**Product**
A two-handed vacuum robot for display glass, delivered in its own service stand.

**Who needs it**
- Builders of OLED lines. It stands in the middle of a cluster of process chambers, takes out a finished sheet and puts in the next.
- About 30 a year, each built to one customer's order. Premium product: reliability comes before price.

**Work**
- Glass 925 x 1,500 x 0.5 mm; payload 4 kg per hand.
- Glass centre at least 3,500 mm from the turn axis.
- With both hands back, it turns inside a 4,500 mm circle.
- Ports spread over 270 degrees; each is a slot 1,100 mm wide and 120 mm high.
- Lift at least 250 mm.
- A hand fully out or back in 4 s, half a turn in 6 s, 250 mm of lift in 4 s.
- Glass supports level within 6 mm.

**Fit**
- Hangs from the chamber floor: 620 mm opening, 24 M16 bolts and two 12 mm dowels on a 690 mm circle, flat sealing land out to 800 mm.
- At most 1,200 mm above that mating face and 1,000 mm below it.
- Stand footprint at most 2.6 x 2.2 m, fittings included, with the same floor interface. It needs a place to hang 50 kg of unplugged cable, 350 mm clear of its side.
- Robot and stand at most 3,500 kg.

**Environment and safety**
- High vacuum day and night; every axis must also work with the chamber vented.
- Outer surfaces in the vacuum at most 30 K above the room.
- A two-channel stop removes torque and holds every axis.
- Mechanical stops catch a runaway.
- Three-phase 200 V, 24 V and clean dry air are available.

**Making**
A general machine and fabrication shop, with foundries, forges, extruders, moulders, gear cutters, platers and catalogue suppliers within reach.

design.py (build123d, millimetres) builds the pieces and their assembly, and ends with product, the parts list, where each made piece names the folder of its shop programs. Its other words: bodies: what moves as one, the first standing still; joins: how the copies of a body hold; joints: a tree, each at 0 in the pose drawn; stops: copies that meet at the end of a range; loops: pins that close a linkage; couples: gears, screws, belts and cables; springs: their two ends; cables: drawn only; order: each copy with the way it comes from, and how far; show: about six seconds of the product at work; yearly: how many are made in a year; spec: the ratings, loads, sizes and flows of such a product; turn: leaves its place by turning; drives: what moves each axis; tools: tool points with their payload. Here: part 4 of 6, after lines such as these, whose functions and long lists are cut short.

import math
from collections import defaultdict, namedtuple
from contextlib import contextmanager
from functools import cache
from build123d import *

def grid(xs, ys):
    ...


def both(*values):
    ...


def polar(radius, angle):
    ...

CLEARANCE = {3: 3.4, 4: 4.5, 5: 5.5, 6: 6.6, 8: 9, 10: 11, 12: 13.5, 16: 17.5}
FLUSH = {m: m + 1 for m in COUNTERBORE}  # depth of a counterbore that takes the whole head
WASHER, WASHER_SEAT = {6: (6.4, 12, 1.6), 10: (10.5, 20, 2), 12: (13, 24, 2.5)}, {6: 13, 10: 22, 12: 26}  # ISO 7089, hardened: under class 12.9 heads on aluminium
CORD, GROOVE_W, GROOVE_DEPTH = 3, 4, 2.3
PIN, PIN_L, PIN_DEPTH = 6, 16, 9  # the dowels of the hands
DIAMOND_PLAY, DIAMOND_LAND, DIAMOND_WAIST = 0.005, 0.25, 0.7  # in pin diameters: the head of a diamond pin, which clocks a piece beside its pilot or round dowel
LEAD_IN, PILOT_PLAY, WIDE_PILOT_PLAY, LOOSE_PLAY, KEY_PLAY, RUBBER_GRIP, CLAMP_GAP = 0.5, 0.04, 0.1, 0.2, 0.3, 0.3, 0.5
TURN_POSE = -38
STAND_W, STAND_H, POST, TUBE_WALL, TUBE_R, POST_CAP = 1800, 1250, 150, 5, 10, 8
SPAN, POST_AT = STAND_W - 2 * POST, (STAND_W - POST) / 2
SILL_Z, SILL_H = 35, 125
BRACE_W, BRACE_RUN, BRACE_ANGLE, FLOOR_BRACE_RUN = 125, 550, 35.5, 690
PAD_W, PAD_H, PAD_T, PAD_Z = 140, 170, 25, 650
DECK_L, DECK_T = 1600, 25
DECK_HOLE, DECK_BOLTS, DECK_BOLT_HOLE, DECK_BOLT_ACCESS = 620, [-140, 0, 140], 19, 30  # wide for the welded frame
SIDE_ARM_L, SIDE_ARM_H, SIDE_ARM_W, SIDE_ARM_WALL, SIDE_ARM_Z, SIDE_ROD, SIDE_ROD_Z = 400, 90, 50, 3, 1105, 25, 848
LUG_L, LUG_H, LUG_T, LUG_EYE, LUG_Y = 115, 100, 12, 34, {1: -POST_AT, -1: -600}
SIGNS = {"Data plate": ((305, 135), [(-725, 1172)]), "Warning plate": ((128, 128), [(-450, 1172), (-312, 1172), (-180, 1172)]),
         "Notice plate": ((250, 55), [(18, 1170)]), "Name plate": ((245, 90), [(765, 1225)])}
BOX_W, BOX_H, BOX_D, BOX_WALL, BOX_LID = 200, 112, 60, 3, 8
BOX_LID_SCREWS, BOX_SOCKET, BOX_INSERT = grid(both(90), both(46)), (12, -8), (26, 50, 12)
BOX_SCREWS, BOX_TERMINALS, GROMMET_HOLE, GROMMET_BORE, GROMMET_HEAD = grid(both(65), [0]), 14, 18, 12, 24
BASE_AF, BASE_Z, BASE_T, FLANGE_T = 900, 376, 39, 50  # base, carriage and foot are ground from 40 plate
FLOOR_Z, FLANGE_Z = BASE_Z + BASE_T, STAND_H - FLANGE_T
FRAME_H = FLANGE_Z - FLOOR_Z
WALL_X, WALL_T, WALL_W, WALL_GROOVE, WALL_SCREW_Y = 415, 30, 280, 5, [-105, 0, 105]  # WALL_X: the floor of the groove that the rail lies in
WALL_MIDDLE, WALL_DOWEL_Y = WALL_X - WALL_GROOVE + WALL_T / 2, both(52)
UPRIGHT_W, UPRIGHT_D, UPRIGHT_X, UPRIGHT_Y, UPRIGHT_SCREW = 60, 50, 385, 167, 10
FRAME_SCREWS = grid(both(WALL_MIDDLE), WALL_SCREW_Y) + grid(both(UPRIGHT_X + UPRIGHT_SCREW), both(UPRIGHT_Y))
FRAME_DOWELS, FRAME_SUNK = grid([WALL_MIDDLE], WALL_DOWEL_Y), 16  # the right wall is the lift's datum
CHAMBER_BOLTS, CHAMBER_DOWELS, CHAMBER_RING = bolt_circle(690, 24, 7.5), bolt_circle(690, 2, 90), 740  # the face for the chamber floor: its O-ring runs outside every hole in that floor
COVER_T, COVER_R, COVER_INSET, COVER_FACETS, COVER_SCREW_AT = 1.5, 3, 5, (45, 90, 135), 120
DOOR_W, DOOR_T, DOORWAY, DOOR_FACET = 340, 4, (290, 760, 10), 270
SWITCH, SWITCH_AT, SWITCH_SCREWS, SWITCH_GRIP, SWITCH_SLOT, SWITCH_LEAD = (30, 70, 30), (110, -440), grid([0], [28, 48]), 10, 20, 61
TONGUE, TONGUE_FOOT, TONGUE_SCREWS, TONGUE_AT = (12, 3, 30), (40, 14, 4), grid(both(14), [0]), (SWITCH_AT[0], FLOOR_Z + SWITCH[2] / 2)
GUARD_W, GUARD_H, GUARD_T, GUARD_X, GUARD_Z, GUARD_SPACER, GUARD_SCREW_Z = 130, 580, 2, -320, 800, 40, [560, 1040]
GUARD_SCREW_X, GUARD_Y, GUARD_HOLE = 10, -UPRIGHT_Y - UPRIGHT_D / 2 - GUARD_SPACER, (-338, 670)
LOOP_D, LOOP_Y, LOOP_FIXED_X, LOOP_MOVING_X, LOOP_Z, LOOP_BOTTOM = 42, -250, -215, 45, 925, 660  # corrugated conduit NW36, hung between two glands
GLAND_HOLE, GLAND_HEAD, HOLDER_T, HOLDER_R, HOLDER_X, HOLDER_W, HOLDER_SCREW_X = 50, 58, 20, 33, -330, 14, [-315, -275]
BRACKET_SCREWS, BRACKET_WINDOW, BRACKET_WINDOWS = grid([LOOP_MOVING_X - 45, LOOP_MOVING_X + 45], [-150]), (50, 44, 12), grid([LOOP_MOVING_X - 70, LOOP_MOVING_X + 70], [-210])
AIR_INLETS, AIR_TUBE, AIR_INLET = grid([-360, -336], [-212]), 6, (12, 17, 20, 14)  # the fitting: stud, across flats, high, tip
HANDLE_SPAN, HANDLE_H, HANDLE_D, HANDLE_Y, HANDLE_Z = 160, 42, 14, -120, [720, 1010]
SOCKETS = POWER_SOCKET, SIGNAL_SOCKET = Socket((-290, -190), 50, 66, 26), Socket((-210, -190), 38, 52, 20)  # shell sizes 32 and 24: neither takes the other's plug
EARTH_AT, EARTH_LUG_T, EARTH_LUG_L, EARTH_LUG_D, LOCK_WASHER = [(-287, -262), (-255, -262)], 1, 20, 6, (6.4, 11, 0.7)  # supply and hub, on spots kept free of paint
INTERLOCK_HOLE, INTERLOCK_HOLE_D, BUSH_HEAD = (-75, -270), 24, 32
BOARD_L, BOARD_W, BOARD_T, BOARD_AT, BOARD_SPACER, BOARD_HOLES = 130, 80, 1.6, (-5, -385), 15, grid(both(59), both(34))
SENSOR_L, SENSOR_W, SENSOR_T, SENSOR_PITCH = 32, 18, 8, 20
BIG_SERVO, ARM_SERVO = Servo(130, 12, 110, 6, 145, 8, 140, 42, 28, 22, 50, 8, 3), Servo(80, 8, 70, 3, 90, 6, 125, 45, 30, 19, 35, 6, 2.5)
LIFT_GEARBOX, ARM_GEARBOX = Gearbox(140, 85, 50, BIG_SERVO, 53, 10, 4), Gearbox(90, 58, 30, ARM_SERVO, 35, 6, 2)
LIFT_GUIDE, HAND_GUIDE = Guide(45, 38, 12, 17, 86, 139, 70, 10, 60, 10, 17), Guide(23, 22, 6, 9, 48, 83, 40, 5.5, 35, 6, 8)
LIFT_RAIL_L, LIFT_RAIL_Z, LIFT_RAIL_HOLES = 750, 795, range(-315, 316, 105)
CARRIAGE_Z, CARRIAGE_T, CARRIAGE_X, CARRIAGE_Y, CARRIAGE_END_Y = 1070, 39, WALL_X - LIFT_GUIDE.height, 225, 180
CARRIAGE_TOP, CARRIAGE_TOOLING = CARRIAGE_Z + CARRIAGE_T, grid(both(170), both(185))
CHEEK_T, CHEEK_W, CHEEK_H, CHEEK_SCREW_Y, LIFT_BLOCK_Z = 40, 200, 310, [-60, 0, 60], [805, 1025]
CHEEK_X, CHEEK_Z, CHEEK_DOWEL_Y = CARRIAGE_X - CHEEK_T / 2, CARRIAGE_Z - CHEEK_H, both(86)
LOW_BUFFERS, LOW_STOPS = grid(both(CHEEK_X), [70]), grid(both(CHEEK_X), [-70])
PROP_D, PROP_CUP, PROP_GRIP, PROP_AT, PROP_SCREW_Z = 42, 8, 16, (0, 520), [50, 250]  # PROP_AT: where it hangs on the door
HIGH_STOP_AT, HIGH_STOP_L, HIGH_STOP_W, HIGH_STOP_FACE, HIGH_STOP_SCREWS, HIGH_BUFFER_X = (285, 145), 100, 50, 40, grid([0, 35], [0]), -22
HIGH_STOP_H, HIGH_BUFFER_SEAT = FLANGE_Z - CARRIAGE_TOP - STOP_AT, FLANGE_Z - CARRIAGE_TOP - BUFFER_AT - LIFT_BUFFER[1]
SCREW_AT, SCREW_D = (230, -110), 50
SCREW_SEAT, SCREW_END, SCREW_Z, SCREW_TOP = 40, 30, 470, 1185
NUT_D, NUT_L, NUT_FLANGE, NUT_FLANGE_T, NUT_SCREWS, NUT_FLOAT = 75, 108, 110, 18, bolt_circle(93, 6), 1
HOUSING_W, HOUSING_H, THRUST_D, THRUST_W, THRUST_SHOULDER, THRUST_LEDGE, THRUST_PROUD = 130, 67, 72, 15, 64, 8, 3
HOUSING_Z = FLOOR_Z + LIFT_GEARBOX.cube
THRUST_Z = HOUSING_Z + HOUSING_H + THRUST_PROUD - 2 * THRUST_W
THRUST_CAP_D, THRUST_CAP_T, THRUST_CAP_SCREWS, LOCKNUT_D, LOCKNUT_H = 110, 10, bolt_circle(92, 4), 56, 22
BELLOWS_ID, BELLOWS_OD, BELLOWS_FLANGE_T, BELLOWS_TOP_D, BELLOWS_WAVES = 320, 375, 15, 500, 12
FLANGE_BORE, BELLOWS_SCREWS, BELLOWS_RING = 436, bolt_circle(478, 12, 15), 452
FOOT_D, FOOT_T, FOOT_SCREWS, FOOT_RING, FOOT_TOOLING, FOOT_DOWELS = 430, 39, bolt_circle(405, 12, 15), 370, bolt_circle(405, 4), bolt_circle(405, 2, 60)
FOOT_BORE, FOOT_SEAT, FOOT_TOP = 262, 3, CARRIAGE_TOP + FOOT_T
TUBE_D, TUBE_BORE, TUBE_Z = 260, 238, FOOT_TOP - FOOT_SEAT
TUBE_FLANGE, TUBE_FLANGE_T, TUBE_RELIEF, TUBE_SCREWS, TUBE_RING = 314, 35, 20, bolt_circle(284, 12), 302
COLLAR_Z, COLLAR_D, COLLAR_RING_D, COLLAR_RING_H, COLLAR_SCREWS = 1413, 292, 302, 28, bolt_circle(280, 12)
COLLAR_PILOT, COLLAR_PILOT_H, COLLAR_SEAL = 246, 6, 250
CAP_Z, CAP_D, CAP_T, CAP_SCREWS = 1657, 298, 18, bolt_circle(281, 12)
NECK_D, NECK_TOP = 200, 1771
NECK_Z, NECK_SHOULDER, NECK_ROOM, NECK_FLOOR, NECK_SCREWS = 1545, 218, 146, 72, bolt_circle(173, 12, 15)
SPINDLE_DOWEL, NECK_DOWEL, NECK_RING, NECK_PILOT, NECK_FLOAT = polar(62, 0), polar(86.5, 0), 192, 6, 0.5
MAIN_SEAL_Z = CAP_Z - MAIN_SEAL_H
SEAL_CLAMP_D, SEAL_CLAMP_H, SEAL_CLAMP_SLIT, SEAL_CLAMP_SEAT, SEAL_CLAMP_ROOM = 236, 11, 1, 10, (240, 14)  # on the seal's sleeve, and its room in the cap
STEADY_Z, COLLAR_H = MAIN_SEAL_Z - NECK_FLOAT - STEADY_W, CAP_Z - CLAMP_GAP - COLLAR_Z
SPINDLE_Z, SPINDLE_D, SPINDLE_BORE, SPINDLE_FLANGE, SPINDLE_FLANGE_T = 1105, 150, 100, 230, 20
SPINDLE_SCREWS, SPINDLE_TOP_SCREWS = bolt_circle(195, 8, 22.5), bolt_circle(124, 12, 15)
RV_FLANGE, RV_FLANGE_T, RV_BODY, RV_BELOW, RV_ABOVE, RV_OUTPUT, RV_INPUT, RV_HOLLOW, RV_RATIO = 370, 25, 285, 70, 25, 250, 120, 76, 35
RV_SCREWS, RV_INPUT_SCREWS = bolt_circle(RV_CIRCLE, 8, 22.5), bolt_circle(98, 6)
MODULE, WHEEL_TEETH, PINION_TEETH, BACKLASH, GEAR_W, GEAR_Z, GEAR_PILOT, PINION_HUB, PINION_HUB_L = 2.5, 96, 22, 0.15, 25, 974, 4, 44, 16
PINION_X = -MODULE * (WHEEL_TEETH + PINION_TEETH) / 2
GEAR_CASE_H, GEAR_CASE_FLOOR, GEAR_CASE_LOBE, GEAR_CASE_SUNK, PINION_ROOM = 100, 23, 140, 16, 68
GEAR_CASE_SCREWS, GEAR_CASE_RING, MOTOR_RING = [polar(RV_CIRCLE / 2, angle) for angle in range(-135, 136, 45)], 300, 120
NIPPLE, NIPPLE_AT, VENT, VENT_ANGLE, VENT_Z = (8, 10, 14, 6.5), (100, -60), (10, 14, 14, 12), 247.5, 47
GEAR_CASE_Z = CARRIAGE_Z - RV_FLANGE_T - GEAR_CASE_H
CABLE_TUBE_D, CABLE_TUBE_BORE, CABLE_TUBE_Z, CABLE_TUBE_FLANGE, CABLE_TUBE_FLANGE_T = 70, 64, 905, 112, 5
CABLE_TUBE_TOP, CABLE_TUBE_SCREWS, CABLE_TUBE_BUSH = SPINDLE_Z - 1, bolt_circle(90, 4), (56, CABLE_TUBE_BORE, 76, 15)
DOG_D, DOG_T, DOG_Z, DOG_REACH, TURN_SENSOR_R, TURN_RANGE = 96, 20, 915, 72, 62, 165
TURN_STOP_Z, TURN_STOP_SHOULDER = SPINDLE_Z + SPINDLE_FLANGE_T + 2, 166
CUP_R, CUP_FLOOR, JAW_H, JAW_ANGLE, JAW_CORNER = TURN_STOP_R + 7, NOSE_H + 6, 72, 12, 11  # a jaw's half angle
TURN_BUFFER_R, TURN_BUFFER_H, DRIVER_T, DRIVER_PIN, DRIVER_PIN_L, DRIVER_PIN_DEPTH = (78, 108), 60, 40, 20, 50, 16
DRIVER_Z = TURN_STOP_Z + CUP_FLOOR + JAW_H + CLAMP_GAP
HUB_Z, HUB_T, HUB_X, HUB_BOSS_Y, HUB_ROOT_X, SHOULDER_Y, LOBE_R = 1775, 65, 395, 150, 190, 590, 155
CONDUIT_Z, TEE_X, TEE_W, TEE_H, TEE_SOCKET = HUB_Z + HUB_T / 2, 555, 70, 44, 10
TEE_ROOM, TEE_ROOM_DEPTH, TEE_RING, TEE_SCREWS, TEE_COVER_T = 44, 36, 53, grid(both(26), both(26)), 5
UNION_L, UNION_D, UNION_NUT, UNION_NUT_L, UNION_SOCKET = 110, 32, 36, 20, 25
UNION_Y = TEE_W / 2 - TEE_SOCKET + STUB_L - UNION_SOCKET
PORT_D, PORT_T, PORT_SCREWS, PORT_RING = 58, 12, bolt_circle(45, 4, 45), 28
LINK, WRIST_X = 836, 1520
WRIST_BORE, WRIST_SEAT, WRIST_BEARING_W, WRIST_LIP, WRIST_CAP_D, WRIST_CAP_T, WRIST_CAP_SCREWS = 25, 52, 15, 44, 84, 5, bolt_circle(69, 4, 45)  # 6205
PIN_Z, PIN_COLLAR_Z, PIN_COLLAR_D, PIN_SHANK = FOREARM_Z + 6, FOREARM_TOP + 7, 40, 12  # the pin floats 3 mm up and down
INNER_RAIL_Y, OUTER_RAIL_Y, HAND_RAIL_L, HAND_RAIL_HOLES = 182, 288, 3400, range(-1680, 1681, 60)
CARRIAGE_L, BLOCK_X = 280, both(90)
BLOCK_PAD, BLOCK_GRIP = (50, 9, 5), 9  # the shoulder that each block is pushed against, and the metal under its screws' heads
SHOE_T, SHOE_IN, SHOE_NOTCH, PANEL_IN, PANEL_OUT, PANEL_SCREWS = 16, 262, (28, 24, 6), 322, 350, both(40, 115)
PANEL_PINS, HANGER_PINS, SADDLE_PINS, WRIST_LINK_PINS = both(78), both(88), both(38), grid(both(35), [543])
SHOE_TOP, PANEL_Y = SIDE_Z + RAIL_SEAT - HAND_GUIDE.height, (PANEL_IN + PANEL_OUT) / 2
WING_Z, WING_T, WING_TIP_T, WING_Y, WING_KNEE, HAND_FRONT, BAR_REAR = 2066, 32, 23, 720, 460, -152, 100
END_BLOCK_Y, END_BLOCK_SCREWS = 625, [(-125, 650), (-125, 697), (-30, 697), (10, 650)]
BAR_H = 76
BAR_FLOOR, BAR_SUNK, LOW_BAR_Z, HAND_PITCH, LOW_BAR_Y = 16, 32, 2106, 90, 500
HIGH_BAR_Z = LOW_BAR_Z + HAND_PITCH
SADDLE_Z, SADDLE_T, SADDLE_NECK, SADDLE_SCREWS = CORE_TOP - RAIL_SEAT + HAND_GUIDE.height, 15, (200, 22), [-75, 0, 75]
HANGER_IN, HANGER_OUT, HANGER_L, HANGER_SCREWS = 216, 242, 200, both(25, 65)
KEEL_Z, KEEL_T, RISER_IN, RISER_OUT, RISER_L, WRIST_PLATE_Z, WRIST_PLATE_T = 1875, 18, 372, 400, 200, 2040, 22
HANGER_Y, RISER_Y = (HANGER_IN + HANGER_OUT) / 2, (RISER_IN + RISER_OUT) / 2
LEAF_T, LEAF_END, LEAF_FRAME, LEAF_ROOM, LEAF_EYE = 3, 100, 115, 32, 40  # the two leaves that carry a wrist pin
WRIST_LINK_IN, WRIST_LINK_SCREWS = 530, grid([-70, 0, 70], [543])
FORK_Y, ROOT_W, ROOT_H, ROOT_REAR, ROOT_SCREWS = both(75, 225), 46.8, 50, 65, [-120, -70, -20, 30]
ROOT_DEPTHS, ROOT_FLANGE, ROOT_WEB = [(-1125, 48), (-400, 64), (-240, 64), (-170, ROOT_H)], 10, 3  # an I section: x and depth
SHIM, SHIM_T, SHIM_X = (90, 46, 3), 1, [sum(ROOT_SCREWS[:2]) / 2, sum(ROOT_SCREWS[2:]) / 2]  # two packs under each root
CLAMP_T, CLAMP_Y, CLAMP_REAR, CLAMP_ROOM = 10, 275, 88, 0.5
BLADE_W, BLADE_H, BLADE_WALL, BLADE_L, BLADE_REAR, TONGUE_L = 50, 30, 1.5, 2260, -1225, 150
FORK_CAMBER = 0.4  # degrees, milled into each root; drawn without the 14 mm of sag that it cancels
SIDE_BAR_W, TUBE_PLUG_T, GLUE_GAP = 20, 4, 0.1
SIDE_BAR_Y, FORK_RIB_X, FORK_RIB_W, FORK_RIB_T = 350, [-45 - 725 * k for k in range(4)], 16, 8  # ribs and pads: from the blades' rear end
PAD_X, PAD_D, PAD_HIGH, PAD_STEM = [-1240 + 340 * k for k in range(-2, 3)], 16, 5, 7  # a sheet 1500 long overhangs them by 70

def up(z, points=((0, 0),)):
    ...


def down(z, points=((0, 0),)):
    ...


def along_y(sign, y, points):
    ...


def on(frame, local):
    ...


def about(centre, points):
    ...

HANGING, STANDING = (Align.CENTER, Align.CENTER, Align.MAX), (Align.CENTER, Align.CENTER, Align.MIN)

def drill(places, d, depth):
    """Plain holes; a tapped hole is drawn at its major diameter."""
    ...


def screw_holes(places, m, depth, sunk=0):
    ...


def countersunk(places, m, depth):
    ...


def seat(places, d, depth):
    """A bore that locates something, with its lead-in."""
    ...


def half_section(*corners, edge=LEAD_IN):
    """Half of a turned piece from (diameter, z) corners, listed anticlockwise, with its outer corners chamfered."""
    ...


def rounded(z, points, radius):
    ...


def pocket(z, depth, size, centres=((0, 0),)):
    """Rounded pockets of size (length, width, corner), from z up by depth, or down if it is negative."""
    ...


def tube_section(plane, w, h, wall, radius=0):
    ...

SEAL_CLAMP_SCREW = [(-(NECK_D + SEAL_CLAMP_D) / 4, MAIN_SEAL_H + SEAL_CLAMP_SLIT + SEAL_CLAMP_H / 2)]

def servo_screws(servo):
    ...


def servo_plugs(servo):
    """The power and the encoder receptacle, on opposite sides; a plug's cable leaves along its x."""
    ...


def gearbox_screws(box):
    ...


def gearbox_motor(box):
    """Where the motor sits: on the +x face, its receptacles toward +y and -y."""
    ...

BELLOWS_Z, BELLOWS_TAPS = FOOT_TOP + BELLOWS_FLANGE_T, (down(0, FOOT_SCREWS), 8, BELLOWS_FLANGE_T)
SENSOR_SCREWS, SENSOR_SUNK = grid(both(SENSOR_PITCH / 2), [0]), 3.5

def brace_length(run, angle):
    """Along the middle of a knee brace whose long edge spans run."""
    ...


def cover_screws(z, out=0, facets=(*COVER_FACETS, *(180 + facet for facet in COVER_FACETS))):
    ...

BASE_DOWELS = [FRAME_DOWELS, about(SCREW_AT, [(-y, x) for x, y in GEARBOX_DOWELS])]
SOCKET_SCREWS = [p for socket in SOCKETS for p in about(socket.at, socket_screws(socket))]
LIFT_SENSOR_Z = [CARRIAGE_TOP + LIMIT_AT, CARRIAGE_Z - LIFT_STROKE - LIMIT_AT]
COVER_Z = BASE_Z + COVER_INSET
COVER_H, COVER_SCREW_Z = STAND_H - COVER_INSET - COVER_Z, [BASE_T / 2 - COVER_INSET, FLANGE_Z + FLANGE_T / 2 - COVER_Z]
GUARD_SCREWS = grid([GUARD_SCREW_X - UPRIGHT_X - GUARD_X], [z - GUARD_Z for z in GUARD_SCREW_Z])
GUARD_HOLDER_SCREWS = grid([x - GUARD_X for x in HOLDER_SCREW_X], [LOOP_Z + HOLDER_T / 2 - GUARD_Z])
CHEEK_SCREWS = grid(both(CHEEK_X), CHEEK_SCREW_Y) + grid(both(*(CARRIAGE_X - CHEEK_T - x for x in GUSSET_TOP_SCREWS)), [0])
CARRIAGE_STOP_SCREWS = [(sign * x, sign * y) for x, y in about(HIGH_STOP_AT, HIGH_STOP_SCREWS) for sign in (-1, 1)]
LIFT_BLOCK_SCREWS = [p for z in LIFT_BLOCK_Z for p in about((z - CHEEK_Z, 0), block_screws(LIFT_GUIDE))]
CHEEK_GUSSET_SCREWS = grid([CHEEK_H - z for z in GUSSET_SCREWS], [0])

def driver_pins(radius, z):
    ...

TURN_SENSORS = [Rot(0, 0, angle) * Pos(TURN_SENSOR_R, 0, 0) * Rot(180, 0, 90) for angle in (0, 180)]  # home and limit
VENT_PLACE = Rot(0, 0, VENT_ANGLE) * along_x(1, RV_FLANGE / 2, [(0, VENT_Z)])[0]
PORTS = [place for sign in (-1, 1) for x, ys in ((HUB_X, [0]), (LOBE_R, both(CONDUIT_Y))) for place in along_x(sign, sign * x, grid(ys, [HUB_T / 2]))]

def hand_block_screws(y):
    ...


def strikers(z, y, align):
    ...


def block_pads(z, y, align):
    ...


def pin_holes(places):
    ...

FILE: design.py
@cache
def make_shoe():
    with BuildPart() as shoe:
        extrude(rounded(0, [(-CARRIAGE_L / 2, SHOE_IN), (CARRIAGE_L / 2, SHOE_IN), (CARRIAGE_L / 2, PANEL_OUT), (-CARRIAGE_L / 2, PANEL_OUT)], 3), SHOE_T)
        pocket(0, SHOE_T, SHOE_NOTCH, [(0, PANEL_OUT)])
        strikers(SHOE_T, OUTER_RAIL_Y, STANDING)
        block_pads(SHOE_T, OUTER_RAIL_Y, STANDING)
        screw_holes(down(0, hand_block_screws(OUTER_RAIL_Y)), 6, SHOE_T, SHOE_T - BLOCK_GRIP)
        screw_holes(down(0, grid(PANEL_SCREWS, [PANEL_Y])), 8, SHOE_T, FLUSH[8])
        pin_holes(up(SHOE_T, grid(PANEL_PINS, [PANEL_Y])))
    return shoe.part


@cache
def make_upright_plate(length, height, thickness, screws, pins):
    """A plate that stands between two others, tapped and dowelled in both edges. Lying: y is its height."""
    with BuildPart() as plate:
        Box(length, height, thickness)
        chamfer(plate.edges().filter_by(Axis.Z), 1)
        for sign in (-1, 1):
            drill(along_y(sign, sign * height / 2, grid(screws, [0])), 8, 20)
            pin_holes(along_y(sign, sign * height / 2, grid(pins, [0])))
    return plate.part


def make_side_panel():
    return make_upright_plate(CARRIAGE_L, WING_Z - SHOE_TOP, PANEL_OUT - PANEL_IN, tuple(PANEL_SCREWS), tuple(PANEL_PINS))


def make_hanger():
    return make_upright_plate(HANGER_L, SADDLE_Z - KEEL_Z - KEEL_T, HANGER_OUT - HANGER_IN, tuple(HANGER_SCREWS), tuple(HANGER_PINS))


def make_riser():
    return make_upright_plate(RISER_L, WRIST_PLATE_Z - KEEL_Z - KEEL_T, RISER_OUT - RISER_IN, tuple(HANGER_SCREWS), tuple(HANGER_PINS))


def taper(y):
    """The rear edge of the wings, the end blocks and the upper cross bar."""
    return CARRIAGE_L / 2 * (WING_Y - y) / (WING_Y - WING_KNEE), y


def wrist_eye():
    """The pin's seat hangs on two leaves: stiff along the beam, and about 250 N/mm across it, so that a warm arm does not fight the rails."""
    at = [(0, SHOULDER_Y)]
    with BuildSketch() as windows:
        with Locations(at):
            Rectangle(2 * LEAF_END, 2 * LEAF_ROOM)
            Rectangle(2 * LEAF_END, LEAF_T, mode=Mode.SUBTRACT)
            Circle(LEAF_EYE / 2, mode=Mode.SUBTRACT)
        fillet(windows.vertices(), 6)
    extrude(windows.sketch, WRIST_PLATE_T, mode=Mode.SUBTRACT)
    seat(down(0, at), WRIST_BORE, PIN_SHANK)
    countersunk(up(WRIST_PLATE_T, at), 10, WRIST_PLATE_T)


@cache
def make_wing(side):
    """Thick as far as the end block, against the forks' twist. The near one, side -1, carries the upper hand's wrist link."""
    flip = lambda points: [(x, side * y) for x, y in points]
    with BuildPart() as wing:
        extrude(rounded(0, flip([(HAND_FRONT, PANEL_IN), (CARRIAGE_L / 2, PANEL_IN), taper(WING_KNEE), taper(WING_Y), (HAND_FRONT, WING_Y)])[::side], 4), WING_T)
        with Locations(flip([(0, WING_Y)])):
            Box(2 * CARRIAGE_L, 2 * (WING_Y - END_BLOCK_Y), WING_T - WING_TIP_T, align=STANDING, mode=Mode.SUBTRACT)
        screw_holes(up(WING_T, flip(grid(PANEL_SCREWS, [PANEL_Y]))), 8, WING_T, FLUSH[8])
        pin_holes(down(0, flip(grid(PANEL_PINS, [PANEL_Y]))))
        drill(up(WING_T, flip(END_BLOCK_SCREWS)), 10, WING_T)
        if side < 0:
            drill(down(0, flip(WRIST_LINK_SCREWS)), 8, 22)
            pin_holes(down(0, flip(WRIST_LINK_PINS)))
    return wing.part


END_BLOCK_H = HIGH_BAR_Z - WING_Z - WING_T


@cache
def make_end_block():
    with BuildPart() as block:
        extrude(rounded(0, [(HAND_FRONT, END_BLOCK_Y), taper(END_BLOCK_Y), taper(WING_Y), (HAND_FRONT, WING_Y)], 4), END_BLOCK_H)
        screw_holes(up(END_BLOCK_H, END_BLOCK_SCREWS), 10, END_BLOCK_H)
    return block.part


FORK_SCREWS, LOW_BAR_SCREWS = grid(ROOT_SCREWS, FORK_Y), grid(SADDLE_SCREWS, both(INNER_RAIL_Y))
HIGH_BAR_SCREWS = [(x, side * y) for x, y in END_BLOCK_SCREWS for side in (-1, 1)]


@cache
def make_cross_bar(upper):
    tip = WING_Y if upper else LOW_BAR_Y
    knee = WING_Y - BAR_REAR * (WING_Y - WING_KNEE) / (CARRIAGE_L / 2) if upper else tip - 120
    half = [(BAR_REAR, knee), (0, tip), (HAND_FRONT, tip)]
    open_end = lambda rear, width, corner: dict(size=(2 * (rear - HAND_FRONT), width, corner))
    with BuildPart() as bar:
        extrude(rounded(0, half + [(x, -y) for x, y in reversed(half)], 4), BAR_H)
        pocket(BAR_H, -CLAMP_T - CLAMP_ROOM, centres=[(HAND_FRONT, 0)], **open_end(CLAMP_REAR + 0.5, 2 * CLAMP_Y + 1, 11))
        pocket(BAR_H, BAR_FLOOR - SHIM_T - BAR_H, centres=grid([HAND_FRONT], FORK_Y), **open_end(ROOT_REAR + 12, ROOT_W + LOOSE_PLAY, 11))
        pocket(0, BAR_H - 12, (150, tip - CLAMP_Y - 130, 15), grid([HAND_FRONT + 90], both((tip + CLAMP_Y - 100) / 2)))  # lightening
        drill(up(BAR_FLOOR, FORK_SCREWS), 8, BAR_FLOOR)
        if upper:
            screw_holes(up(BAR_H, HIGH_BAR_SCREWS), 10, BAR_H, BAR_SUNK)
        else:
            screw_holes(up(BAR_H, LOW_BAR_SCREWS), 8, BAR_H, BAR_SUNK)
            pin_holes(down(0, grid(SADDLE_PINS, [INNER_RAIL_Y])))
    return bar.part


@cache
def make_root_shim():
    """A pack of leaves, chosen to level each fork: 0.1 mm lifts the tip 3.4. The upper hand's front packs are 0.1 thicker, for its frame's twist; all are drawn alike and as one leaf"""
    with BuildPart() as shim:
        with BuildSketch():
            RectangleRounded(*SHIM)
        extrude(amount=SHIM_T)
        screw_holes(up(SHIM_T, grid([x - SHIM_X[0] for x in ROOT_SCREWS[:2]], [0])), 8, SHIM_T)
    return shim.part


@cache
def make_saddle():
    with BuildPart() as saddle:
        inner = INNER_RAIL_Y - HAND_GUIDE.block_w / 2
        extrude(rounded(0, [(-CARRIAGE_L / 2, inner), (CARRIAGE_L / 2, inner), (CARRIAGE_L / 2, HANGER_OUT), (-CARRIAGE_L / 2, HANGER_OUT)], 3), SADDLE_T)
        with BuildSketch():
            with Locations((0, INNER_RAIL_Y)):
                RectangleRounded(*SADDLE_NECK, 4)
        extrude(amount=LOW_BAR_Z - SADDLE_Z)
        strikers(0, INNER_RAIL_Y, HANGING)
        block_pads(0, INNER_RAIL_Y, HANGING)
        screw_holes(up(SADDLE_T, hand_block_screws(INNER_RAIL_Y)), 6, SADDLE_T, SADDLE_T - BLOCK_GRIP)
        screw_holes(up(SADDLE_T, grid(HANGER_SCREWS, [HANGER_Y])), 8, SADDLE_T, FLUSH[8])
        drill(up(LOW_BAR_Z - SADDLE_Z, grid(SADDLE_SCREWS, [INNER_RAIL_Y])), 8, 20)
        pin_holes(up(LOW_BAR_Z - SADDLE_Z, grid(SADDLE_PINS, [INNER_RAIL_Y])) + down(0, grid(HANGER_PINS, [HANGER_Y])))
    return saddle.part


@cache
def make_keel():
    """Takes the lower hand's drive out under the upper hand's shoe."""
    with BuildPart() as keel:
        extrude(rounded(0, [(-CARRIAGE_L / 2, HANGER_IN), (CARRIAGE_L / 2, HANGER_IN), (CARRIAGE_L / 2, RISER_OUT), (-CARRIAGE_L / 2, RISER_OUT)], 5), KEEL_T)
        screw_holes(down(0, grid(HANGER_SCREWS, [HANGER_Y, RISER_Y])), 8, KEEL_T, FLUSH[8])
        pin_holes(up(KEEL_T, grid(HANGER_PINS, [HANGER_Y, RISER_Y])))
    return keel.part


WRIST_OUT = SHOULDER_Y + LEAF_ROOM + LEAF_FRAME - LEAF_END
WRIST_FRAME = [(LEAF_FRAME, WRIST_LINK_IN), (LEAF_FRAME, WRIST_OUT), (-LEAF_FRAME, WRIST_OUT), (-LEAF_FRAME, WRIST_LINK_IN)]


@cache
def make_wrist_plate():
    with BuildPart() as plate:
        extrude(rounded(0, [(-RISER_L / 2, RISER_IN), (RISER_L / 2, RISER_IN), *WRIST_FRAME], 12), WRIST_PLATE_T)
        screw_holes(up(WRIST_PLATE_T, grid(HANGER_SCREWS, [RISER_Y])), 8, WRIST_PLATE_T, FLUSH[8])
        pin_holes(down(0, grid(HANGER_PINS, [RISER_Y])))
        wrist_eye()
    return plate.part


@cache
def make_wrist_link():
    """Hangs under the near wing by the bar along its inner edge."""
    height = WING_Z - WRIST_PLATE_Z
    with BuildPart() as link:
        extrude(rounded(0, WRIST_FRAME, 12), height)
        with Locations((0, SHOULDER_Y - LEAF_ROOM, WRIST_PLATE_T)):
            Box(2 * LEAF_FRAME, WRIST_OUT, height, align=(Align.CENTER, Align.MIN, Align.MIN), mode=Mode.SUBTRACT)
        screw_holes(down(0, WRIST_LINK_SCREWS), 8, height, FLUSH[8])
        pin_holes(up(height, WRIST_LINK_PINS))
        wrist_eye()
    return link.part


@cache
def make_fork_clamp():
    """Bears on the roots alone."""
    with BuildPart() as clamp:
        extrude(rounded(0, [(HAND_FRONT, -CLAMP_Y), (CLAMP_REAR, -CLAMP_Y), (CLAMP_REAR, CLAMP_Y), (HAND_FRONT, CLAMP_Y)], 11), CLAMP_T)
        countersunk(up(CLAMP_T, FORK_SCREWS), 8, CLAMP_T)
    return clamp.part


BLADE_SEAT = Pos(BLADE_REAR, 0, ROOT_H) * Rot(0, FORK_CAMBER, 0)  # on a root: the top of its blade's rear end


@cache
def make_fork_root():
    """Lies flat in the cross bar; its tongue is pitched up and bonded into the blade."""
    top, bottom = -BLADE_WALL - GLUE_GAP, BLADE_WALL + GLUE_GAP - BLADE_H
    tongue = [(BLADE_SEAT * Pos(x, 0, z)).position for x, z in ((0, top), (-TONGUE_L, top), (-TONGUE_L, bottom), (0, bottom))]
    belly = [(x, ROOT_H - depth) for x, depth in ROOT_DEPTHS]
    hollow = [(x, z + ROOT_FLANGE) for x, z in belly] + [(belly[k][0], ROOT_H - ROOT_FLANGE) for k in (-1, 0)]
    with BuildPart() as root:
        with BuildSketch(Plane.XZ):
            Polygon(*belly, (ROOT_REAR, 0), (ROOT_REAR, ROOT_H), (BLADE_REAR + 40, ROOT_H), *[(p.X, p.Z) for p in tongue], align=None)
        extrude(amount=ROOT_W / 2, both=True)
        with BuildSketch(Plane.XZ.offset(ROOT_WEB / 2), Plane.XZ.offset(-ROOT_W / 2)) as sides:
            Polygon(*hollow, align=None)
            fillet(sides.vertices(), 11)
        extrude(amount=(ROOT_W - ROOT_WEB) / 2, mode=Mode.SUBTRACT)
        screw_holes(up(ROOT_H, grid(ROOT_SCREWS, [0])), 8, ROOT_H)
        drill(up(ROOT_H, [(BLADE_REAR + FORK_RIB_X[0], 0)]), CLEARANCE[8], BLADE_H)
    return root.part


@cache
def make_fork_tube(width):
    """A blade or a side bar, from its rear end toward -x; its top is at z = 0. It vents through the holes over the ribs."""
    with BuildPart() as tube:
        extrude(tube_section(Plane.YZ.shift_origin((0, 0, -BLADE_H / 2)), width, BLADE_H, BLADE_WALL), -BLADE_L)
        screw_holes(up(0, grid(FORK_RIB_X, [0])), 4, BLADE_H, BLADE_WALL)
        drill(up(0, grid(PAD_X, [0])), PAD_STEM, BLADE_WALL)
    return tube.part


@cache
def make_tube_plug(width):
    with BuildPart() as plug:
        with BuildSketch():
            RectangleRounded(width - 2 * (BLADE_WALL + GLUE_GAP), BLADE_H - 2 * (BLADE_WALL + GLUE_GAP), 1)
        extrude(amount=TUBE_PLUG_T)
    return plug.part


FORK_TUBES_Y, FORK_RIB_L = FORK_Y + both(SIDE_BAR_Y), 2 * SIDE_BAR_Y + SIDE_BAR_W


@cache
def make_fork_rib():
    with BuildPart() as rib:
        Box(FORK_RIB_W, FORK_RIB_L, FORK_RIB_T, align=HANGING)
        drill(up(0, grid([0], FORK_TUBES_Y)), 4, FORK_RIB_T)
    return rib.part


@cache
def make_glass_pad():
    """Holds the glass by friction; its barb snaps behind the fork's wall."""
    with BuildPart() as pad:
        revolve(half_section((0, -BLADE_WALL - 3), (PAD_STEM - 1.5, -BLADE_WALL - 3), (PAD_STEM + 1, -BLADE_WALL - 0.6), (PAD_STEM + 1.2, -BLADE_WALL), (PAD_STEM, -BLADE_WALL), (PAD_STEM, 0), (PAD_D, 0),
                             (PAD_D - 1, PAD_HIGH - 2), (PAD_D - 7, PAD_HIGH), (0, PAD_HIGH), edge=0), Axis.Z)
    return pad.part


# ======== Where each copy sits, what it moves with, and the order of assembly

places, bodies, joins, order, standard_parts = defaultdict(list), defaultdict(list), [], [], {}
benches, ORIGIN, UP, DOWN = [order], Location(), (0, 0, 1), (0, 0, -1)


def point(frame, *local):
    return list((frame * Pos(*local)).position)


def heading(frame, way):
    return [round(v, 12) + 0.0 for v in ((frame * Pos(*way)).position - frame.position).normalized()]


def framed(origin, x_dir, z_dir):
    return Plane(origin, x_dir, z_dir).location


def enter(name, body, place):
    places[name].append(place)
    bodies[body].append(f"{name}-{len(places[name])}")
    return bodies[body][-1]


def last(name):
    return f"{name}-{len(places[name])}"


def fit(name, body, frames, travel, way=UP, before=None):
    """Copies of one piece, each coming along way of its own frame; before: the move that brings them there, backward."""
    rows = defaultdict(list)
    for frame in frames:
        rows[tuple(round(v, 6) + 0.0 for v in heading(frame, way))].append(enter(name, body, frame))
    for side, copies in rows.items():
        benches[-1].append({"put": copies, **({"path": [[v * travel for v in side], list(before)]} if before else {"from": list(side), "travel": travel})})
    return [f"{name}-{len(places[name]) - k}" for k in reversed(range(len(frames)))]


def fit_unit(way, travel, *parts):
    """The parts (name, body, place) of one bought unit."""
    benches[-1].append({"put": [enter(*part) for part in parts], "from": list(way), "travel": travel})


def fit_standard(name, bought, body, frames, travel, before=None):
    standard_parts[name] = bought
    return fit(name, body, frames, travel, before=before)


def screws(body, m, length, frames, kind="Cap", clear=5, before=None, strong=False, washer=False):
    """strong: class 12.9 with thread locker, for the drive trains on the air side. Those in the vacuum are vented, but drawn solid"""
    standard = {"Cap": "ISO4762", "Button": "ISO7380", "Sunk": "ISO10642", "Set": "ISO4026"}[kind]
    grade, finish = (" 12.9", "blackened steel") if strong else ("", "stainless steel")
    if washer:
        fit_standard(f"Washer M{m}", {"bought": f"ISO7089 M{m} 300HV", "finish": "blackened steel"}, body, frames, length + clear, before)
        frames = [frame * Pos(0, 0, WASHER[m][2]) for frame in frames]
    fit_standard(f"{'Steel' if strong else kind} screw M{m}x{length}", {"bought": f"{standard} M{m}x{length}{grade}", "finish": finish}, body, frames, length + clear, before)


def o_rings(body, d, faces):
    frames = [face * Pos(0, 0, -GROOVE_DEPTH / 2) for face in faces]
    fit_standard(f"O-ring {d}", {"bought": f"ORING {d - CORD}x{CORD}", "material": "rubber FKM", "finish": "black rubber"}, body, frames, 30)


def dowels(body, d, length, frames, pressed_in):
    """Each frame is the floor of the hole that it is pressed into. Those in the vacuum have a vent flat, but are drawn round"""
    for pin in fit_standard(f"Dowel {d}x{length}", {"bought": f"ISO2338 {d}x{length}"}, body, frames, length + 5):
        joins.append([pin, pressed_in, "press"])


def diamond_pin(body, d, length, frames, pressed_in):
    """Clocks what a pilot or a round dowel at the first frame locates. It is pressed in at the second, its lands square to the line between them."""
    pilot, floor = frames
    bought = {"bought": f"diamond locating pin {d} p6 x {length}, head {d * (1 - DIAMOND_PLAY):g}, hardened stainless", "finish": "stainless steel", "grams": round(0.005 * d * d * length)}
    turned = framed(floor.position, pilot.position - floor.position, heading(floor, UP))
    joins.append([*fit_standard(f"Diamond pin {d}x{length}", bought, body, [turned], length + 5), pressed_in, "press"])


def dowel_pair(body, d, length, frames, pressed_in):
    dowels(body, d, length, frames[:1], pressed_in)
    diamond_pin(body, d, length, frames, pressed_in)


def hand_pins(hand, mouths, pressed_in):
    dowel_pair(hand, PIN, PIN_L, [mouth * Pos(0, 0, -PIN_DEPTH) for mouth in mouths], pressed_in)


@contextmanager
def group(name, way, travel):
    """What is built on the bench first, and then fitted as one."""
    benches.append([])
    yield
    order.append({"group": name, "steps": benches.pop()})
    benches[-1].append({"put": [f"@{name}"], "from": list(way), "travel": travel})


def weld(copies, *others):
    joins.extend([copy, other, "weld"] for copy in copies for other in others)

def build_stand():
    faces, middle = [Rot(0, 0, 90 * k) for k in range(4)], SILL_Z + SILL_H / 2
    on_faces = lambda place: [face * place for face in faces]
    feet = fit("Post cap", "stand", on_faces(Pos(POST_AT, -POST_AT, 0)), 20)
    posts = fit("Stand post", "stand", on_faces(Pos(POST_AT, -POST_AT, POST_CAP)), 20)
    caps = fit("Post cap", "stand", on_faces(Pos(POST_AT, -POST_AT, STAND_H - POST_CAP)), 20)
    sills = fit("Bottom rail", "stand", on_faces(Pos(0, -POST_AT, middle)), POST + 10, (0, -1, 0))
    rails = fit("Top rail", "stand", on_faces(Pos(0, -POST_AT, STAND_H - POST / 2)), POST + 10, (0, -1, 0))

    def brace(corner, run, angle):
        x, y = polar(brace_length(run, angle) / 2, angle)
        return corner * Pos(-x, y) * Rot(0, 0, angle)

    for k, face in enumerate(faces):
        weld([feet[k], caps[k]], posts[k])
        weld([sills[k], rails[k]], posts[k], posts[k - 1])
        weld(fit("Floor brace", "stand", [brace(face * Pos(SPAN / 2, -SPAN / 2, middle), FLOOR_BRACE_RUN, 45)], STAND_H), sills[k], sills[(k + 1) % 4])
    for k, face in enumerate(faces):
        for sign, post in ((1, posts[k]), (-1, posts[k - 1])):
            for rise, z, rail in ((1, SILL_Z + SILL_H, sills[k]), (-1, STAND_H - POST, rails[k])):
                corner = face * framed((sign * SPAN / 2, -POST_AT, z), (sign, 0, 0), (0, -sign * rise, 0))
                weld(fit("Knee brace", "stand", [brace(corner, BRACE_RUN, BRACE_ANGLE)], POST + 10, (0, 0, sign * rise)), post, rail)
            weld(fit("Post pad", "stand", [face * framed((sign * POST_AT, -STAND_W / 2, PAD_Z), (1, 0, 0), (0, -1, 0))], 30), post)
    arm = fit("Side arm", "stand", [Pos(STAND_W / 2, -POST_AT, SIDE_ARM_Z)], 30, (1, 0, 0))
    weld(arm + fit("Side rod", "stand", [Pos(STAND_W / 2, -POST_AT, SIDE_ROD_Z)], 30, (1, 0, 0)), posts[0])
    weld(fit("Side arm cap", "stand", [framed((STAND_W / 2 + SIDE_ARM_L, -POST_AT, SIDE_ARM_Z), UP, (1, 0, 0))], 30), *arm)
    for sign, member in ((1, posts[0]), (-1, sills[-1])):
        weld(fit("Lashing lug", "stand", [framed((sign * STAND_W / 2, LUG_Y[sign], middle), (sign, 0, 0), (0, -sign, 0))], 30, (1, 0, 0)), member)

    front = lambda x, z: framed((x, -STAND_W / 2, z), (1, 0, 0), (0, -1, 0))
    for name, (_, centres) in SIGNS.items():
        for sign, (x, _) in zip(fit(name, "stand", [front(*centre) for centre in centres], 10), centres):
            joins.append([sign, rails[0] if x < SPAN / 2 else posts[0], "glue"])
    box = front(0, middle)
    joins.extend([grommet, sills[0], "snap"] for grommet in fit("Grommet", "stand", on(box, up(0) + down(-POST)), 15))
    fit("Interlock box", "stand", [box], 20)
    screws("stand", 5, 8, on(box, up(BOX_WALL, BOX_SCREWS)))
    fit("Interlock lid", "stand", [box * Pos(0, 0, BOX_D)], 20)
    screws("stand", 4, 12, on(box, up(BOX_D + BOX_LID - FLUSH[4], BOX_LID_SCREWS)))
    fit("Interlock plug", "stand", on(box, up(BOX_D + BOX_LID, [BOX_SOCKET])), 20)
    joins.append(["Interlock plug-1", "Interlock lid-1", "press"])  # pushed on by hand, held by its contacts


def build_servo(name, servo, frame, body, rotor_body, way, travel, phase=0):
    fit_unit(heading(frame, way), travel, (f"{name} stator", body, frame), (f"{name} rotor", rotor_body, frame * Rot(0, 0, phase)),
             (f"{name} brake", body, frame), (f"{name} encoder", body, frame))


def plug_in(name, servo, frame, body):
    for plug, part, place in zip(("Motor plug", "Encoder plug"), ("stator", "encoder"), on(frame, servo_plugs(servo))):
        joins.append([*fit(plug, body, [place], 15), last(f"{name} {part}"), "press"])  # pushed on by hand and locked by its ring


LIFT_DRIVE = Pos(*SCREW_AT, FLOOR_Z + LIFT_GEARBOX.cube / 2) * Rot(0, 0, 90)
LIFT_MOTOR, TURN_MOTOR = LIFT_DRIVE * gearbox_motor(LIFT_GEARBOX), Pos(PINION_X, 0, GEAR_CASE_Z) * Rot(0, 0, -90)
BEAM, BOARD = Rot(0, 0, TURN_POSE), Pos(*BOARD_AT, FLOOR_Z + BOARD_SPACER)
DOOR_SWITCH = Pos(*SWITCH_AT, FLOOR_Z)
LIFT_SENSORS = [framed((UPRIGHT_X - UPRIGHT_W / 2, UPRIGHT_Y, z), UP, (-1, 0, 0)) for z in LIFT_SENSOR_Z]


def build_sensors(body, frames):
    fit("Proximity sensor", body, frames, 15)
    screws(body, 3, 12, [frame * p for frame in frames for p in up(SENSOR_T - SENSOR_SUNK, SENSOR_SCREWS)])


def build_lift_drive():
    axis = Pos(*SCREW_AT) * Rot(0, 0, 90)
    for pair in BASE_DOWELS:
        dowel_pair("stand", 10, 30, up(FLOOR_Z - 15, pair), "Base plate-1")
    with group("lift gearbox", UP, 200):
        fit_unit(UP, 10, ("Lift gearbox case", "stand", LIFT_DRIVE), ("Lift gearbox input", "lift rotor", LIFT_MOTOR), ("Lift gearbox output", "ball screw", LIFT_DRIVE))
        build_servo("Main servo", BIG_SERVO, LIFT_MOTOR, "stand", "lift rotor", DOWN, 60)
        screws("stand", 8, 25, on(LIFT_MOTOR, down(-BIG_SERVO.thick, servo_screws(BIG_SERVO))), strong=True)
        plug_in("Main servo", BIG_SERVO, LIFT_MOTOR, "stand")
    screws("stand", 10, 60, on(axis, down(BASE_Z, gearbox_screws(LIFT_GEARBOX))), strong=True)
    top, cap = HOUSING_Z + HOUSING_H, HOUSING_Z + HOUSING_H + CLAMP_GAP
    with group("ball screw", UP, 200):
        fit("Screw housing", "stand", on(axis, up(HOUSING_Z)), 10)
        for z in (THRUST_Z, THRUST_Z + THRUST_W):
            fit_unit(UP, 40, ("Thrust bearing outer", "stand", axis * Pos(0, 0, z)), ("Thrust bearing inner", "ball screw", axis * Pos(0, 0, z)))
        fit("Thrust cap", "stand", on(axis, up(cap)), 20)
        screws("stand", 6, 20, on(axis, up(cap + THRUST_CAP_T, THRUST_CAP_SCREWS)), strong=True)
        fit_unit(UP, 200, ("Ball screw", "ball screw", axis * Pos(0, 0, SCREW_Z)), ("Ball nut", "carriage", Pos(*SCREW_AT, CARRIAGE_Z)))
        fit("Locknut", "ball screw", on(axis, up(THRUST_Z - LOCKNUT_H)), 140, DOWN)
    screws("stand", 10, 80, on(axis, up(top - FLUSH[10], gearbox_screws(LIFT_GEARBOX))), strong=True)


LEFT_WALL_SCREWS = grid([-WALL_MIDDLE], WALL_SCREW_Y[::2])


def build_frame():
    middle = FLOOR_Z + FRAME_H / 2
    for sign in (-1, 1):
        wall = framed((sign * WALL_X, 0, middle), UP, (-sign, 0, 0))
        rail = wall * Pos(LIFT_RAIL_Z - middle, 0)
        with group(f"{'left' if sign < 0 else 'right'} wall", UP, FRAME_H + 20):
            fit("Frame wall", "stand", [wall], 10)
            fit("Lift rail", "stand", [rail], 20)
            screws("stand", 12, 45, on(rail, up(LIFT_GUIDE.rail_h - LIFT_GUIDE.rail_sunk, grid(LIFT_RAIL_HOLES, [0]))), strong=True)
            fit("Handle", "stand", on(wall, down(WALL_GROOVE - WALL_T, [(z - middle, HANDLE_Y) for z in HANDLE_Z])), 20)
            screws("stand", 6, 40, on(wall, up(WALL_GROOVE, [(z + dz - middle, HANDLE_Y) for z in HANDLE_Z for dz in both(HANDLE_SPAN / 2)])))
    dowel_pair("stand", 10, 30, up(FLANGE_Z - 16, FRAME_DOWELS), last("Frame wall"))
    front_left = Pos(-UPRIGHT_X, -UPRIGHT_Y, middle)
    front_right = Pos(UPRIGHT_X, -UPRIGHT_Y, middle) * Rot(0, 180, 0)
    fit("Frame upright", "stand", [turn * upright for turn in (ORIGIN, Rot(0, 0, 180)) for upright in (front_left, front_right)], 300, (0, -1, 0))
    fit("Low stop", "stand", up(FLOOR_Z, LOW_STOPS), 30)
    screws("stand", 12, 60, down(BASE_Z, [p for p in FRAME_SCREWS + LOW_STOPS if p not in LEFT_WALL_SCREWS]), strong=True)
    build_sensors("stand", LIFT_SENSORS)
    fit("Lift buffer", "stand", up(FLOOR_Z, LOW_BUFFERS), 30)


def build_carriage():
    fit("Carriage plate", "carriage", up(CARRIAGE_Z), 10)
    for sign in (-1, 1):
        cheek = framed((sign * CARRIAGE_X, 0, CHEEK_Z), UP, (-sign, 0, 0))
        with group(f"{'left' if sign < 0 else 'right'} cheek", DOWN, 30):
            fit("Carriage cheek", "carriage", [cheek], 10)
            fit("Carriage gusset", "carriage", [framed((sign * (CARRIAGE_X - CHEEK_T), 0, CARRIAGE_Z), (-sign, 0, 0), (0, sign, 0))], 20, (1, 0, 0))
            screws("carriage", 12, 45, on(cheek, down(FLUSH[12], CHEEK_GUSSET_SCREWS)), strong=True)
            fit("Lift block", "carriage", on(cheek, up(-LIFT_GUIDE.height, [(z - CHEEK_Z, 0) for z in LIFT_BLOCK_Z])), 20, DOWN)
            screws("carriage", 10, 45, on(cheek, up(CHEEK_T - FLUSH[10], LIFT_BLOCK_SCREWS)), strong=True)
            dowel_pair("carriage", 8, 24, up(CARRIAGE_Z - 12, grid([sign * CHEEK_X], CHEEK_DOWEL_Y)), last("Carriage cheek"))
    screws("carriage", 16, 60, up(CARRIAGE_TOP, CHEEK_SCREWS), strong=True)
    stops = [Rot(0, 0, turn) * Pos(*HIGH_STOP_AT, CARRIAGE_TOP) for turn in (0, 180)]
    fit("High stop", "carriage", stops, 20)
    screws("carriage", 10, 55, down(CARRIAGE_Z, CARRIAGE_STOP_SCREWS), strong=True)
    fit("Lift buffer", "carriage", [stop * Pos(HIGH_BUFFER_X, 0, HIGH_BUFFER_SEAT) for stop in stops], 40)
    dowels("carriage", 8, 24, up(CARRIAGE_TOP - 12, FOOT_DOWELS), "Carriage plate-1")


def build_turn_stop():
    over = NECK_Z - SPINDLE_Z
    fit("Turn stop", "beam", on(BEAM, up(TURN_STOP_Z)), over)
    fit("Turn buffer", "beam", [BEAM * Rot(0, 0, 45 + 90 * k) * Pos(0, 0, TURN_STOP_Z + CUP_FLOOR) for k in range(4)], over)
    fit("Stop driver", "beam", on(BEAM, up(DRIVER_Z)), over)
    dowels("beam", DRIVER_PIN, DRIVER_PIN_L, on(BEAM, driver_pins(SPINDLE_D / 2 - DRIVER_PIN_DEPTH, DRIVER_Z + DRIVER_T / 2)), "Spindle-1")


def build_column():
    plate = Pos(0, 0, CARRIAGE_Z)
    fit_unit(DOWN, 60, ("Turn reducer case", "carriage", plate), ("Turn reducer output", "beam", BEAM * plate), ("Turn reducer input", "centre gear", plate))
    screws("carriage", 12, 45, down(CARRIAGE_Z - RV_FLANGE_T, RV_SCREWS), strong=True)
    fit("Centre gear", "centre gear", up(GEAR_Z), 20, DOWN)
    screws("centre gear", 8, 25, down(GEAR_Z + FLUSH[8], RV_INPUT_SCREWS), strong=True)
    fit("Cable tube", "beam", on(BEAM, up(CABLE_TUBE_Z)), 220)
    screws("beam", 4, 12, on(BEAM, up(CABLE_TUBE_TOP, CABLE_TUBE_SCREWS)), "Sunk")
    fit("Spindle", "beam", on(BEAM, up(SPINDLE_Z)), 20)
    screws("beam", 12, 40, on(BEAM, up(SPINDLE_Z + SPINDLE_FLANGE_T, SPINDLE_SCREWS)), strong=True)
    build_turn_stop()
    diamond_pin("beam", 8, 24, on(BEAM, up(NECK_Z - 12, [(0, 0), SPINDLE_DOWEL])), "Spindle-1")
    fit("Neck", "beam", on(BEAM, up(NECK_Z)), 20)
    screws("beam", 10, 90, on(BEAM, up(NECK_Z + NECK_FLOOR, SPINDLE_TOP_SCREWS)), strong=True)
    diamond_pin("beam", 8, 24, on(BEAM, up(NECK_TOP - 12, [(0, 0), NECK_DOWEL])), "Neck-1")
    with group("lift tube", UP, NECK_TOP - CARRIAGE_Z):
        fit("Collar", "carriage", up(COLLAR_Z), 10)
        o_rings("carriage", COLLAR_SEAL, down(COLLAR_Z))
        fit("Lift tube", "carriage", up(TUBE_Z), 20, DOWN)
        for sign in (-1, 1):
            screws("carriage", 6, 40, down(COLLAR_Z - COLLAR_RING_H, [p for p in COLLAR_SCREWS if sign * (p[0] - 1) > 0]), before=(sign * COLLAR_D, 0, 0))
        with group("tube foot", DOWN, 20):
            fit("Tube foot", "carriage", up(CARRIAGE_TOP), 10)
            o_rings("carriage", TUBE_RING, up(TUBE_Z))
            o_rings("carriage", FOOT_RING, up(FOOT_TOP))
        screws("carriage", 8, 50, down(CARRIAGE_TOP, TUBE_SCREWS), "Sunk")
    steady, seal = Pos(0, 0, STEADY_Z), Pos(0, 0, MAIN_SEAL_Z)
    fit_unit(UP, 240, ("Steady bearing outer", "carriage", steady), ("Steady bearing inner", "beam", steady))
    fit_unit(UP, 220, ("Main seal housing", "carriage", seal), ("Main seal sleeve", "beam", seal))
    screws("beam", 4, 20, on(seal, along_y(1, SEAL_CLAMP_SEAT, SEAL_CLAMP_SCREW)), clear=SEAL_CLAMP_D / 4)
    joins.append(["Main seal sleeve-1", "Neck-1", "clamp"])
    fit("Seal cap", "carriage", up(CAP_Z), 140)
    screws("carriage", 6, 20, up(CAP_Z + CAP_T - FLUSH[6], CAP_SCREWS))


def build_bellows():
    fit("Chamber flange", "stand", up(FLANGE_Z), 600)
    o_rings("stand", BELLOWS_RING, up(STAND_H))
    fit_unit(UP, 680, ("Bellows top flange", "stand", Pos(0, 0, STAND_H)), ("Bellows core", "stand", Pos(0, 0, BELLOWS_Z)), ("Bellows bottom flange", "carriage", Pos(0, 0, FOOT_TOP)))
    screws("stand", 8, 30, up(STAND_H + BELLOWS_FLANGE_T, BELLOWS_SCREWS))
    screws("carriage", 8, 90, down(CARRIAGE_Z, FOOT_SCREWS))


def build_turn_drive():
    case, mesh = Pos(0, 0, GEAR_CASE_Z), 180 / PINION_TEETH
    with group("gear case", DOWN, 160):
        fit("Gear case", "carriage", [case], 10)
        fit("Lip seal", "carriage", [case], 20, DOWN)
        joins.append(["Lip seal-1", "Gear case-1", "press"])
        build_sensors("carriage", on(case, TURN_SENSORS))
        fit("Grease nipple", "carriage", on(case, down(0, [NIPPLE_AT])), 15)
        fit("Vent plug", "carriage", [case * VENT_PLACE], 15)
        o_rings("carriage", GEAR_CASE_RING, on(case, up(GEAR_CASE_H)))
        o_rings("carriage", MOTOR_RING, on(case, down(0, [(PINION_X, 0)])))
    screws("carriage", 8, 100, on(case, down(GEAR_CASE_SUNK, GEAR_CASE_SCREWS)))
    pinion = Pos(PINION_X, 0, GEAR_Z) * Rot(0, 0, mesh)
    with group("turn motor", DOWN, 120):
        build_servo("Main servo", BIG_SERVO, TURN_MOTOR, "carriage", "turn rotor", DOWN, 10, 90 + mesh)
        fit("Pinion", "turn rotor", [pinion], 50)
        screws("turn rotor", 6, 10, on(pinion, along_y(1, BIG_SERVO.shaft / 2 + 10, [(0, -PINION_HUB_L / 2)])), "Set")
        plug_in("Main servo", BIG_SERVO, TURN_MOTOR, "carriage")
    screws("carriage", 8, 25, on(TURN_MOTOR, down(-BIG_SERVO.thick, servo_screws(BIG_SERVO))), strong=True)
    dog = BEAM * Pos(0, 0, DOG_Z)
    with group("dog", DOWN, 220):
        fit("Turn dog", "beam", [dog], 10)
        screws("beam", 6, 12, on(dog, along_y(-1, -CABLE_TUBE_D / 2 - 12, [(0, DOG_T / 2)])), "Set")
    joins.append([*fit("Tube bush", "beam", down(CABLE_TUBE_Z), 25), "Cable tube-1", "press"])
    with group("loop bracket", DOWN, 30):
        fit("Loop bracket", "carriage", up(LOOP_Z), 10)
        joins.append([*fit("Loop gland", "carriage", up(LOOP_Z + HOLDER_T, [(LOOP_MOVING_X, LOOP_Y)]), 30), "Loop bracket-1", "press"])
    screws("carriage", 6, 30, down(LOOP_Z, BRACKET_SCREWS))


def build_earth(body, spots):
    fit("Earth lug", body, spots, 10)
    fit("Lock washer", body, [spot * Pos(0, 0, EARTH_LUG_T) for spot in spots], 10)
    screws(body, 6, 10, [spot * Pos(0, 0, EARTH_LUG_T + LOCK_WASHER[2]) for spot in spots])


def build_fittings():
    for name, socket in zip(("Socket", "Signal socket"), SOCKETS):
        fit(name, "stand", down(BASE_Z, [socket.at]), 30)
    screws("stand", 4, 12, down(BASE_Z - 4, SOCKET_SCREWS))
    fit("Air inlet", "stand", down(BASE_Z, AIR_INLETS), 20)
    build_earth("stand", up(FLOOR_Z, EARTH_AT))
    joins.append([*fit("Cable bush", "stand", up(FLOOR_Z, [INTERLOCK_HOLE]), BASE_T + 5), "Base plate-1", "press"])
    fit("Board spacer", "stand", up(FLOOR_Z, about(BOARD_AT, BOARD_HOLES)), 15)
    fit("Interface board", "stand", [BOARD], 20)
    screws("stand", 4, 8, on(BOARD, up(BOARD_T, BOARD_HOLES)))
    fit("Door switch", "stand", [DOOR_SWITCH], 20)
    screws("stand", 5, 20, on(DOOR_SWITCH, up(SWITCH_GRIP, SWITCH_SCREWS)), clear=SWITCH[2])


def build_door(heights):
    """Its four screws also hold the middle of the front cover, so neither comes off without pulling the tongue."""
    face = -BASE_AF / 2 - COVER_T
    tongue, prop = framed((TONGUE_AT[0], face, TONGUE_AT[1]), (1, 0, 0), (0, 1, 0)), Pos(PROP_AT[0], face + PROP_D / 2, PROP_AT[1])
    with group("base door", (0, -1, 0), 100):
        fit("Base door", "stand", [framed((0, face, COVER_Z), (1, 0, 0), (0, -1, 0))], 10)
        fit("Door tongue", "stand", [tongue], 20)
        screws("stand", 4, 8, on(tongue, up(TONGUE_FOOT[2], TONGUE_SCREWS)))
        fit("Lift prop", "stand", [prop], 20, (0, 1, 0))
        screws("stand", 4, 20, on(prop, along_y(1, PROP_GRIP - PROP_D / 2, grid([0], PROP_SCREW_Z))), clear=PROP_D)
    screws("stand", 6, 12, [place for z in heights for place in cover_screws(z, COVER_T + DOOR_T, [DOOR_FACET])], "Button")


def build_covers():
    guard = framed((GUARD_X, GUARD_Y, GUARD_Z), (1, 0, 0), (0, -1, 0))
    fit("Guard spacer", "stand", on(guard, up(-GUARD_SPACER, GUARD_SCREWS)), 20)
    with group("guard", (0, -1, 0), 300):
        fit("Cable guard", "stand", [guard], 10)
        fit("Loop holder", "stand", up(LOOP_Z), 60, (0, -1, 0))
        screws("stand", 6, 12, on(guard, down(0, GUARD_HOLDER_SCREWS)), "Button")
        joins.append([*fit("Loop gland", "stand", up(LOOP_Z + HOLDER_T, [(LOOP_FIXED_X, LOOP_Y)]), 30), "Loop holder-1", "press"])
    screws("stand", 6, 12, on(guard, up(GUARD_T, GUARD_SCREWS)), "Button")
    heights = [COVER_Z + z for z in COVER_SCREW_Z]
    facets = [turn + facet for turn in (0, 180) for facet in COVER_FACETS if turn + facet != DOOR_FACET]
    fit("Rear cover", "stand", up(COVER_Z), 300, (0, 1, 0))
    fit("Front cover", "stand", [Pos(0, 0, COVER_Z) * Rot(0, 0, 180)], 300, (0, 1, 0))
    screws("stand", 6, 12, [place for z in heights for place in cover_screws(z, COVER_T, facets)], "Button")
    build_door(heights)


def build_base():
    with group("base", UP, STAND_H - BASE_Z + 60):
        fit("Base plate", "stand", up(BASE_Z), 10)
        build_fittings()
        build_lift_drive()
        build_frame()
        with group("carriage", UP, 520):
            build_carriage()
            build_column()
            build_bellows()
            build_turn_drive()
        for sign in (-1, 1):
            screws("carriage", 10, 35, down(CARRIAGE_Z - NUT_FLANGE_T, about(SCREW_AT, [p for p in NUT_SCREWS if sign * p[0] > 0])), before=(sign * BASE_AF / 2, -BASE_AF, 0), strong=True)
        screws("stand", 12, 60, down(BASE_Z, LEFT_WALL_SCREWS), strong=True)
        screws("stand", 12, 55, up(STAND_H - FRAME_SUNK, FRAME_SCREWS), strong=True, washer=True)
        build_covers()
        o_rings("stand", CHAMBER_RING, up(STAND_H))
        dowels("stand", 12, 45, up(STAND_H - 20, CHAMBER_DOWELS), "Chamber flange-1")
        fit("Deck plate", "stand", [Rot(0, 0, turn) * Pos(0, 1, STAND_H) for turn in (0, 180)], 560)
        screws("stand", 16, 50, up(STAND_H + DECK_T, CHAMBER_BOLTS))
    for sign in (-1, 1):
        screws("stand", 16, 25, down(STAND_H - TUBE_WALL, grid(DECK_BOLTS, [sign * POST_AT])), clear=POST, before=(0, sign * 2 * POST, 0))


HUB, SIDES = BEAM * Pos(0, 0, HUB_Z), {"near": -1, "far": 1}
HANDS = {"near": "upper hand", "far": "lower hand"}  # the hand that each arm pushes
WRIST = BEAM * Pos(WRIST_X, 0)


def build_conduits(end, turn):
    level = BEAM * Rot(0, 0, turn) * Pos(0, 0, CONDUIT_Z)
    tee, ports = level * Pos(TEE_X, 0), on(HUB * Rot(0, 0, turn), PORTS[3:])
    branches = lambda y: on(tee, along_y(-1, -y, [(0, 0)]) + along_y(1, y, [(0, 0)]))
    with group(f"{end} conduits", heading(level, (1, 0, 0)), 60):
        fit("Conduit tee", "beam", [tee], 10)
        stubs = fit("Conduit stub", "beam", ports[:1], 20, DOWN) + fit("Conduit stub", "beam", branches(TEE_W / 2 - TEE_SOCKET), 20)
        weld(stubs + fit("Conduit stay", "beam", on(tee, up(TEE_H / 2)), 20), last("Conduit tee"))
        unions = fit("Conduit union", "beam", branches(UNION_Y), UNION_SOCKET + 10)
        conduits = fit("Conduit", "beam", [level * Rot(180, 0, 0), level], UNION_SOCKET + 10, (0, 1, 0))
        joins.extend([union, tube, "crimp"] for union, tube in zip(2 * unions, stubs[1:] + conduits))
        for flange, tube in zip(fit("Conduit flange", "beam", ports, 20, DOWN), stubs[:1] + conduits):
            weld([flange], tube)
        o_rings("beam", PORT_RING, [port * Rot(180, 0, 0) for port in ports])
        o_rings("beam", TEE_RING, on(tee, down(-TEE_H / 2)))
        fit("Tee cover", "beam", on(tee, down(-TEE_H / 2)), 10)
        screws("beam", 4, 12, on(tee, down(-TEE_H / 2 - TEE_COVER_T, TEE_SCREWS)))
    for sign in (-1, 1):
        screws("beam", 5, 20, [s for port in ports for s in on(port, up(PORT_T, PORT_SCREWS)) if sign * (s.position.Z - CONDUIT_Z) > 0], before=(0, 0, sign * HUB_T))
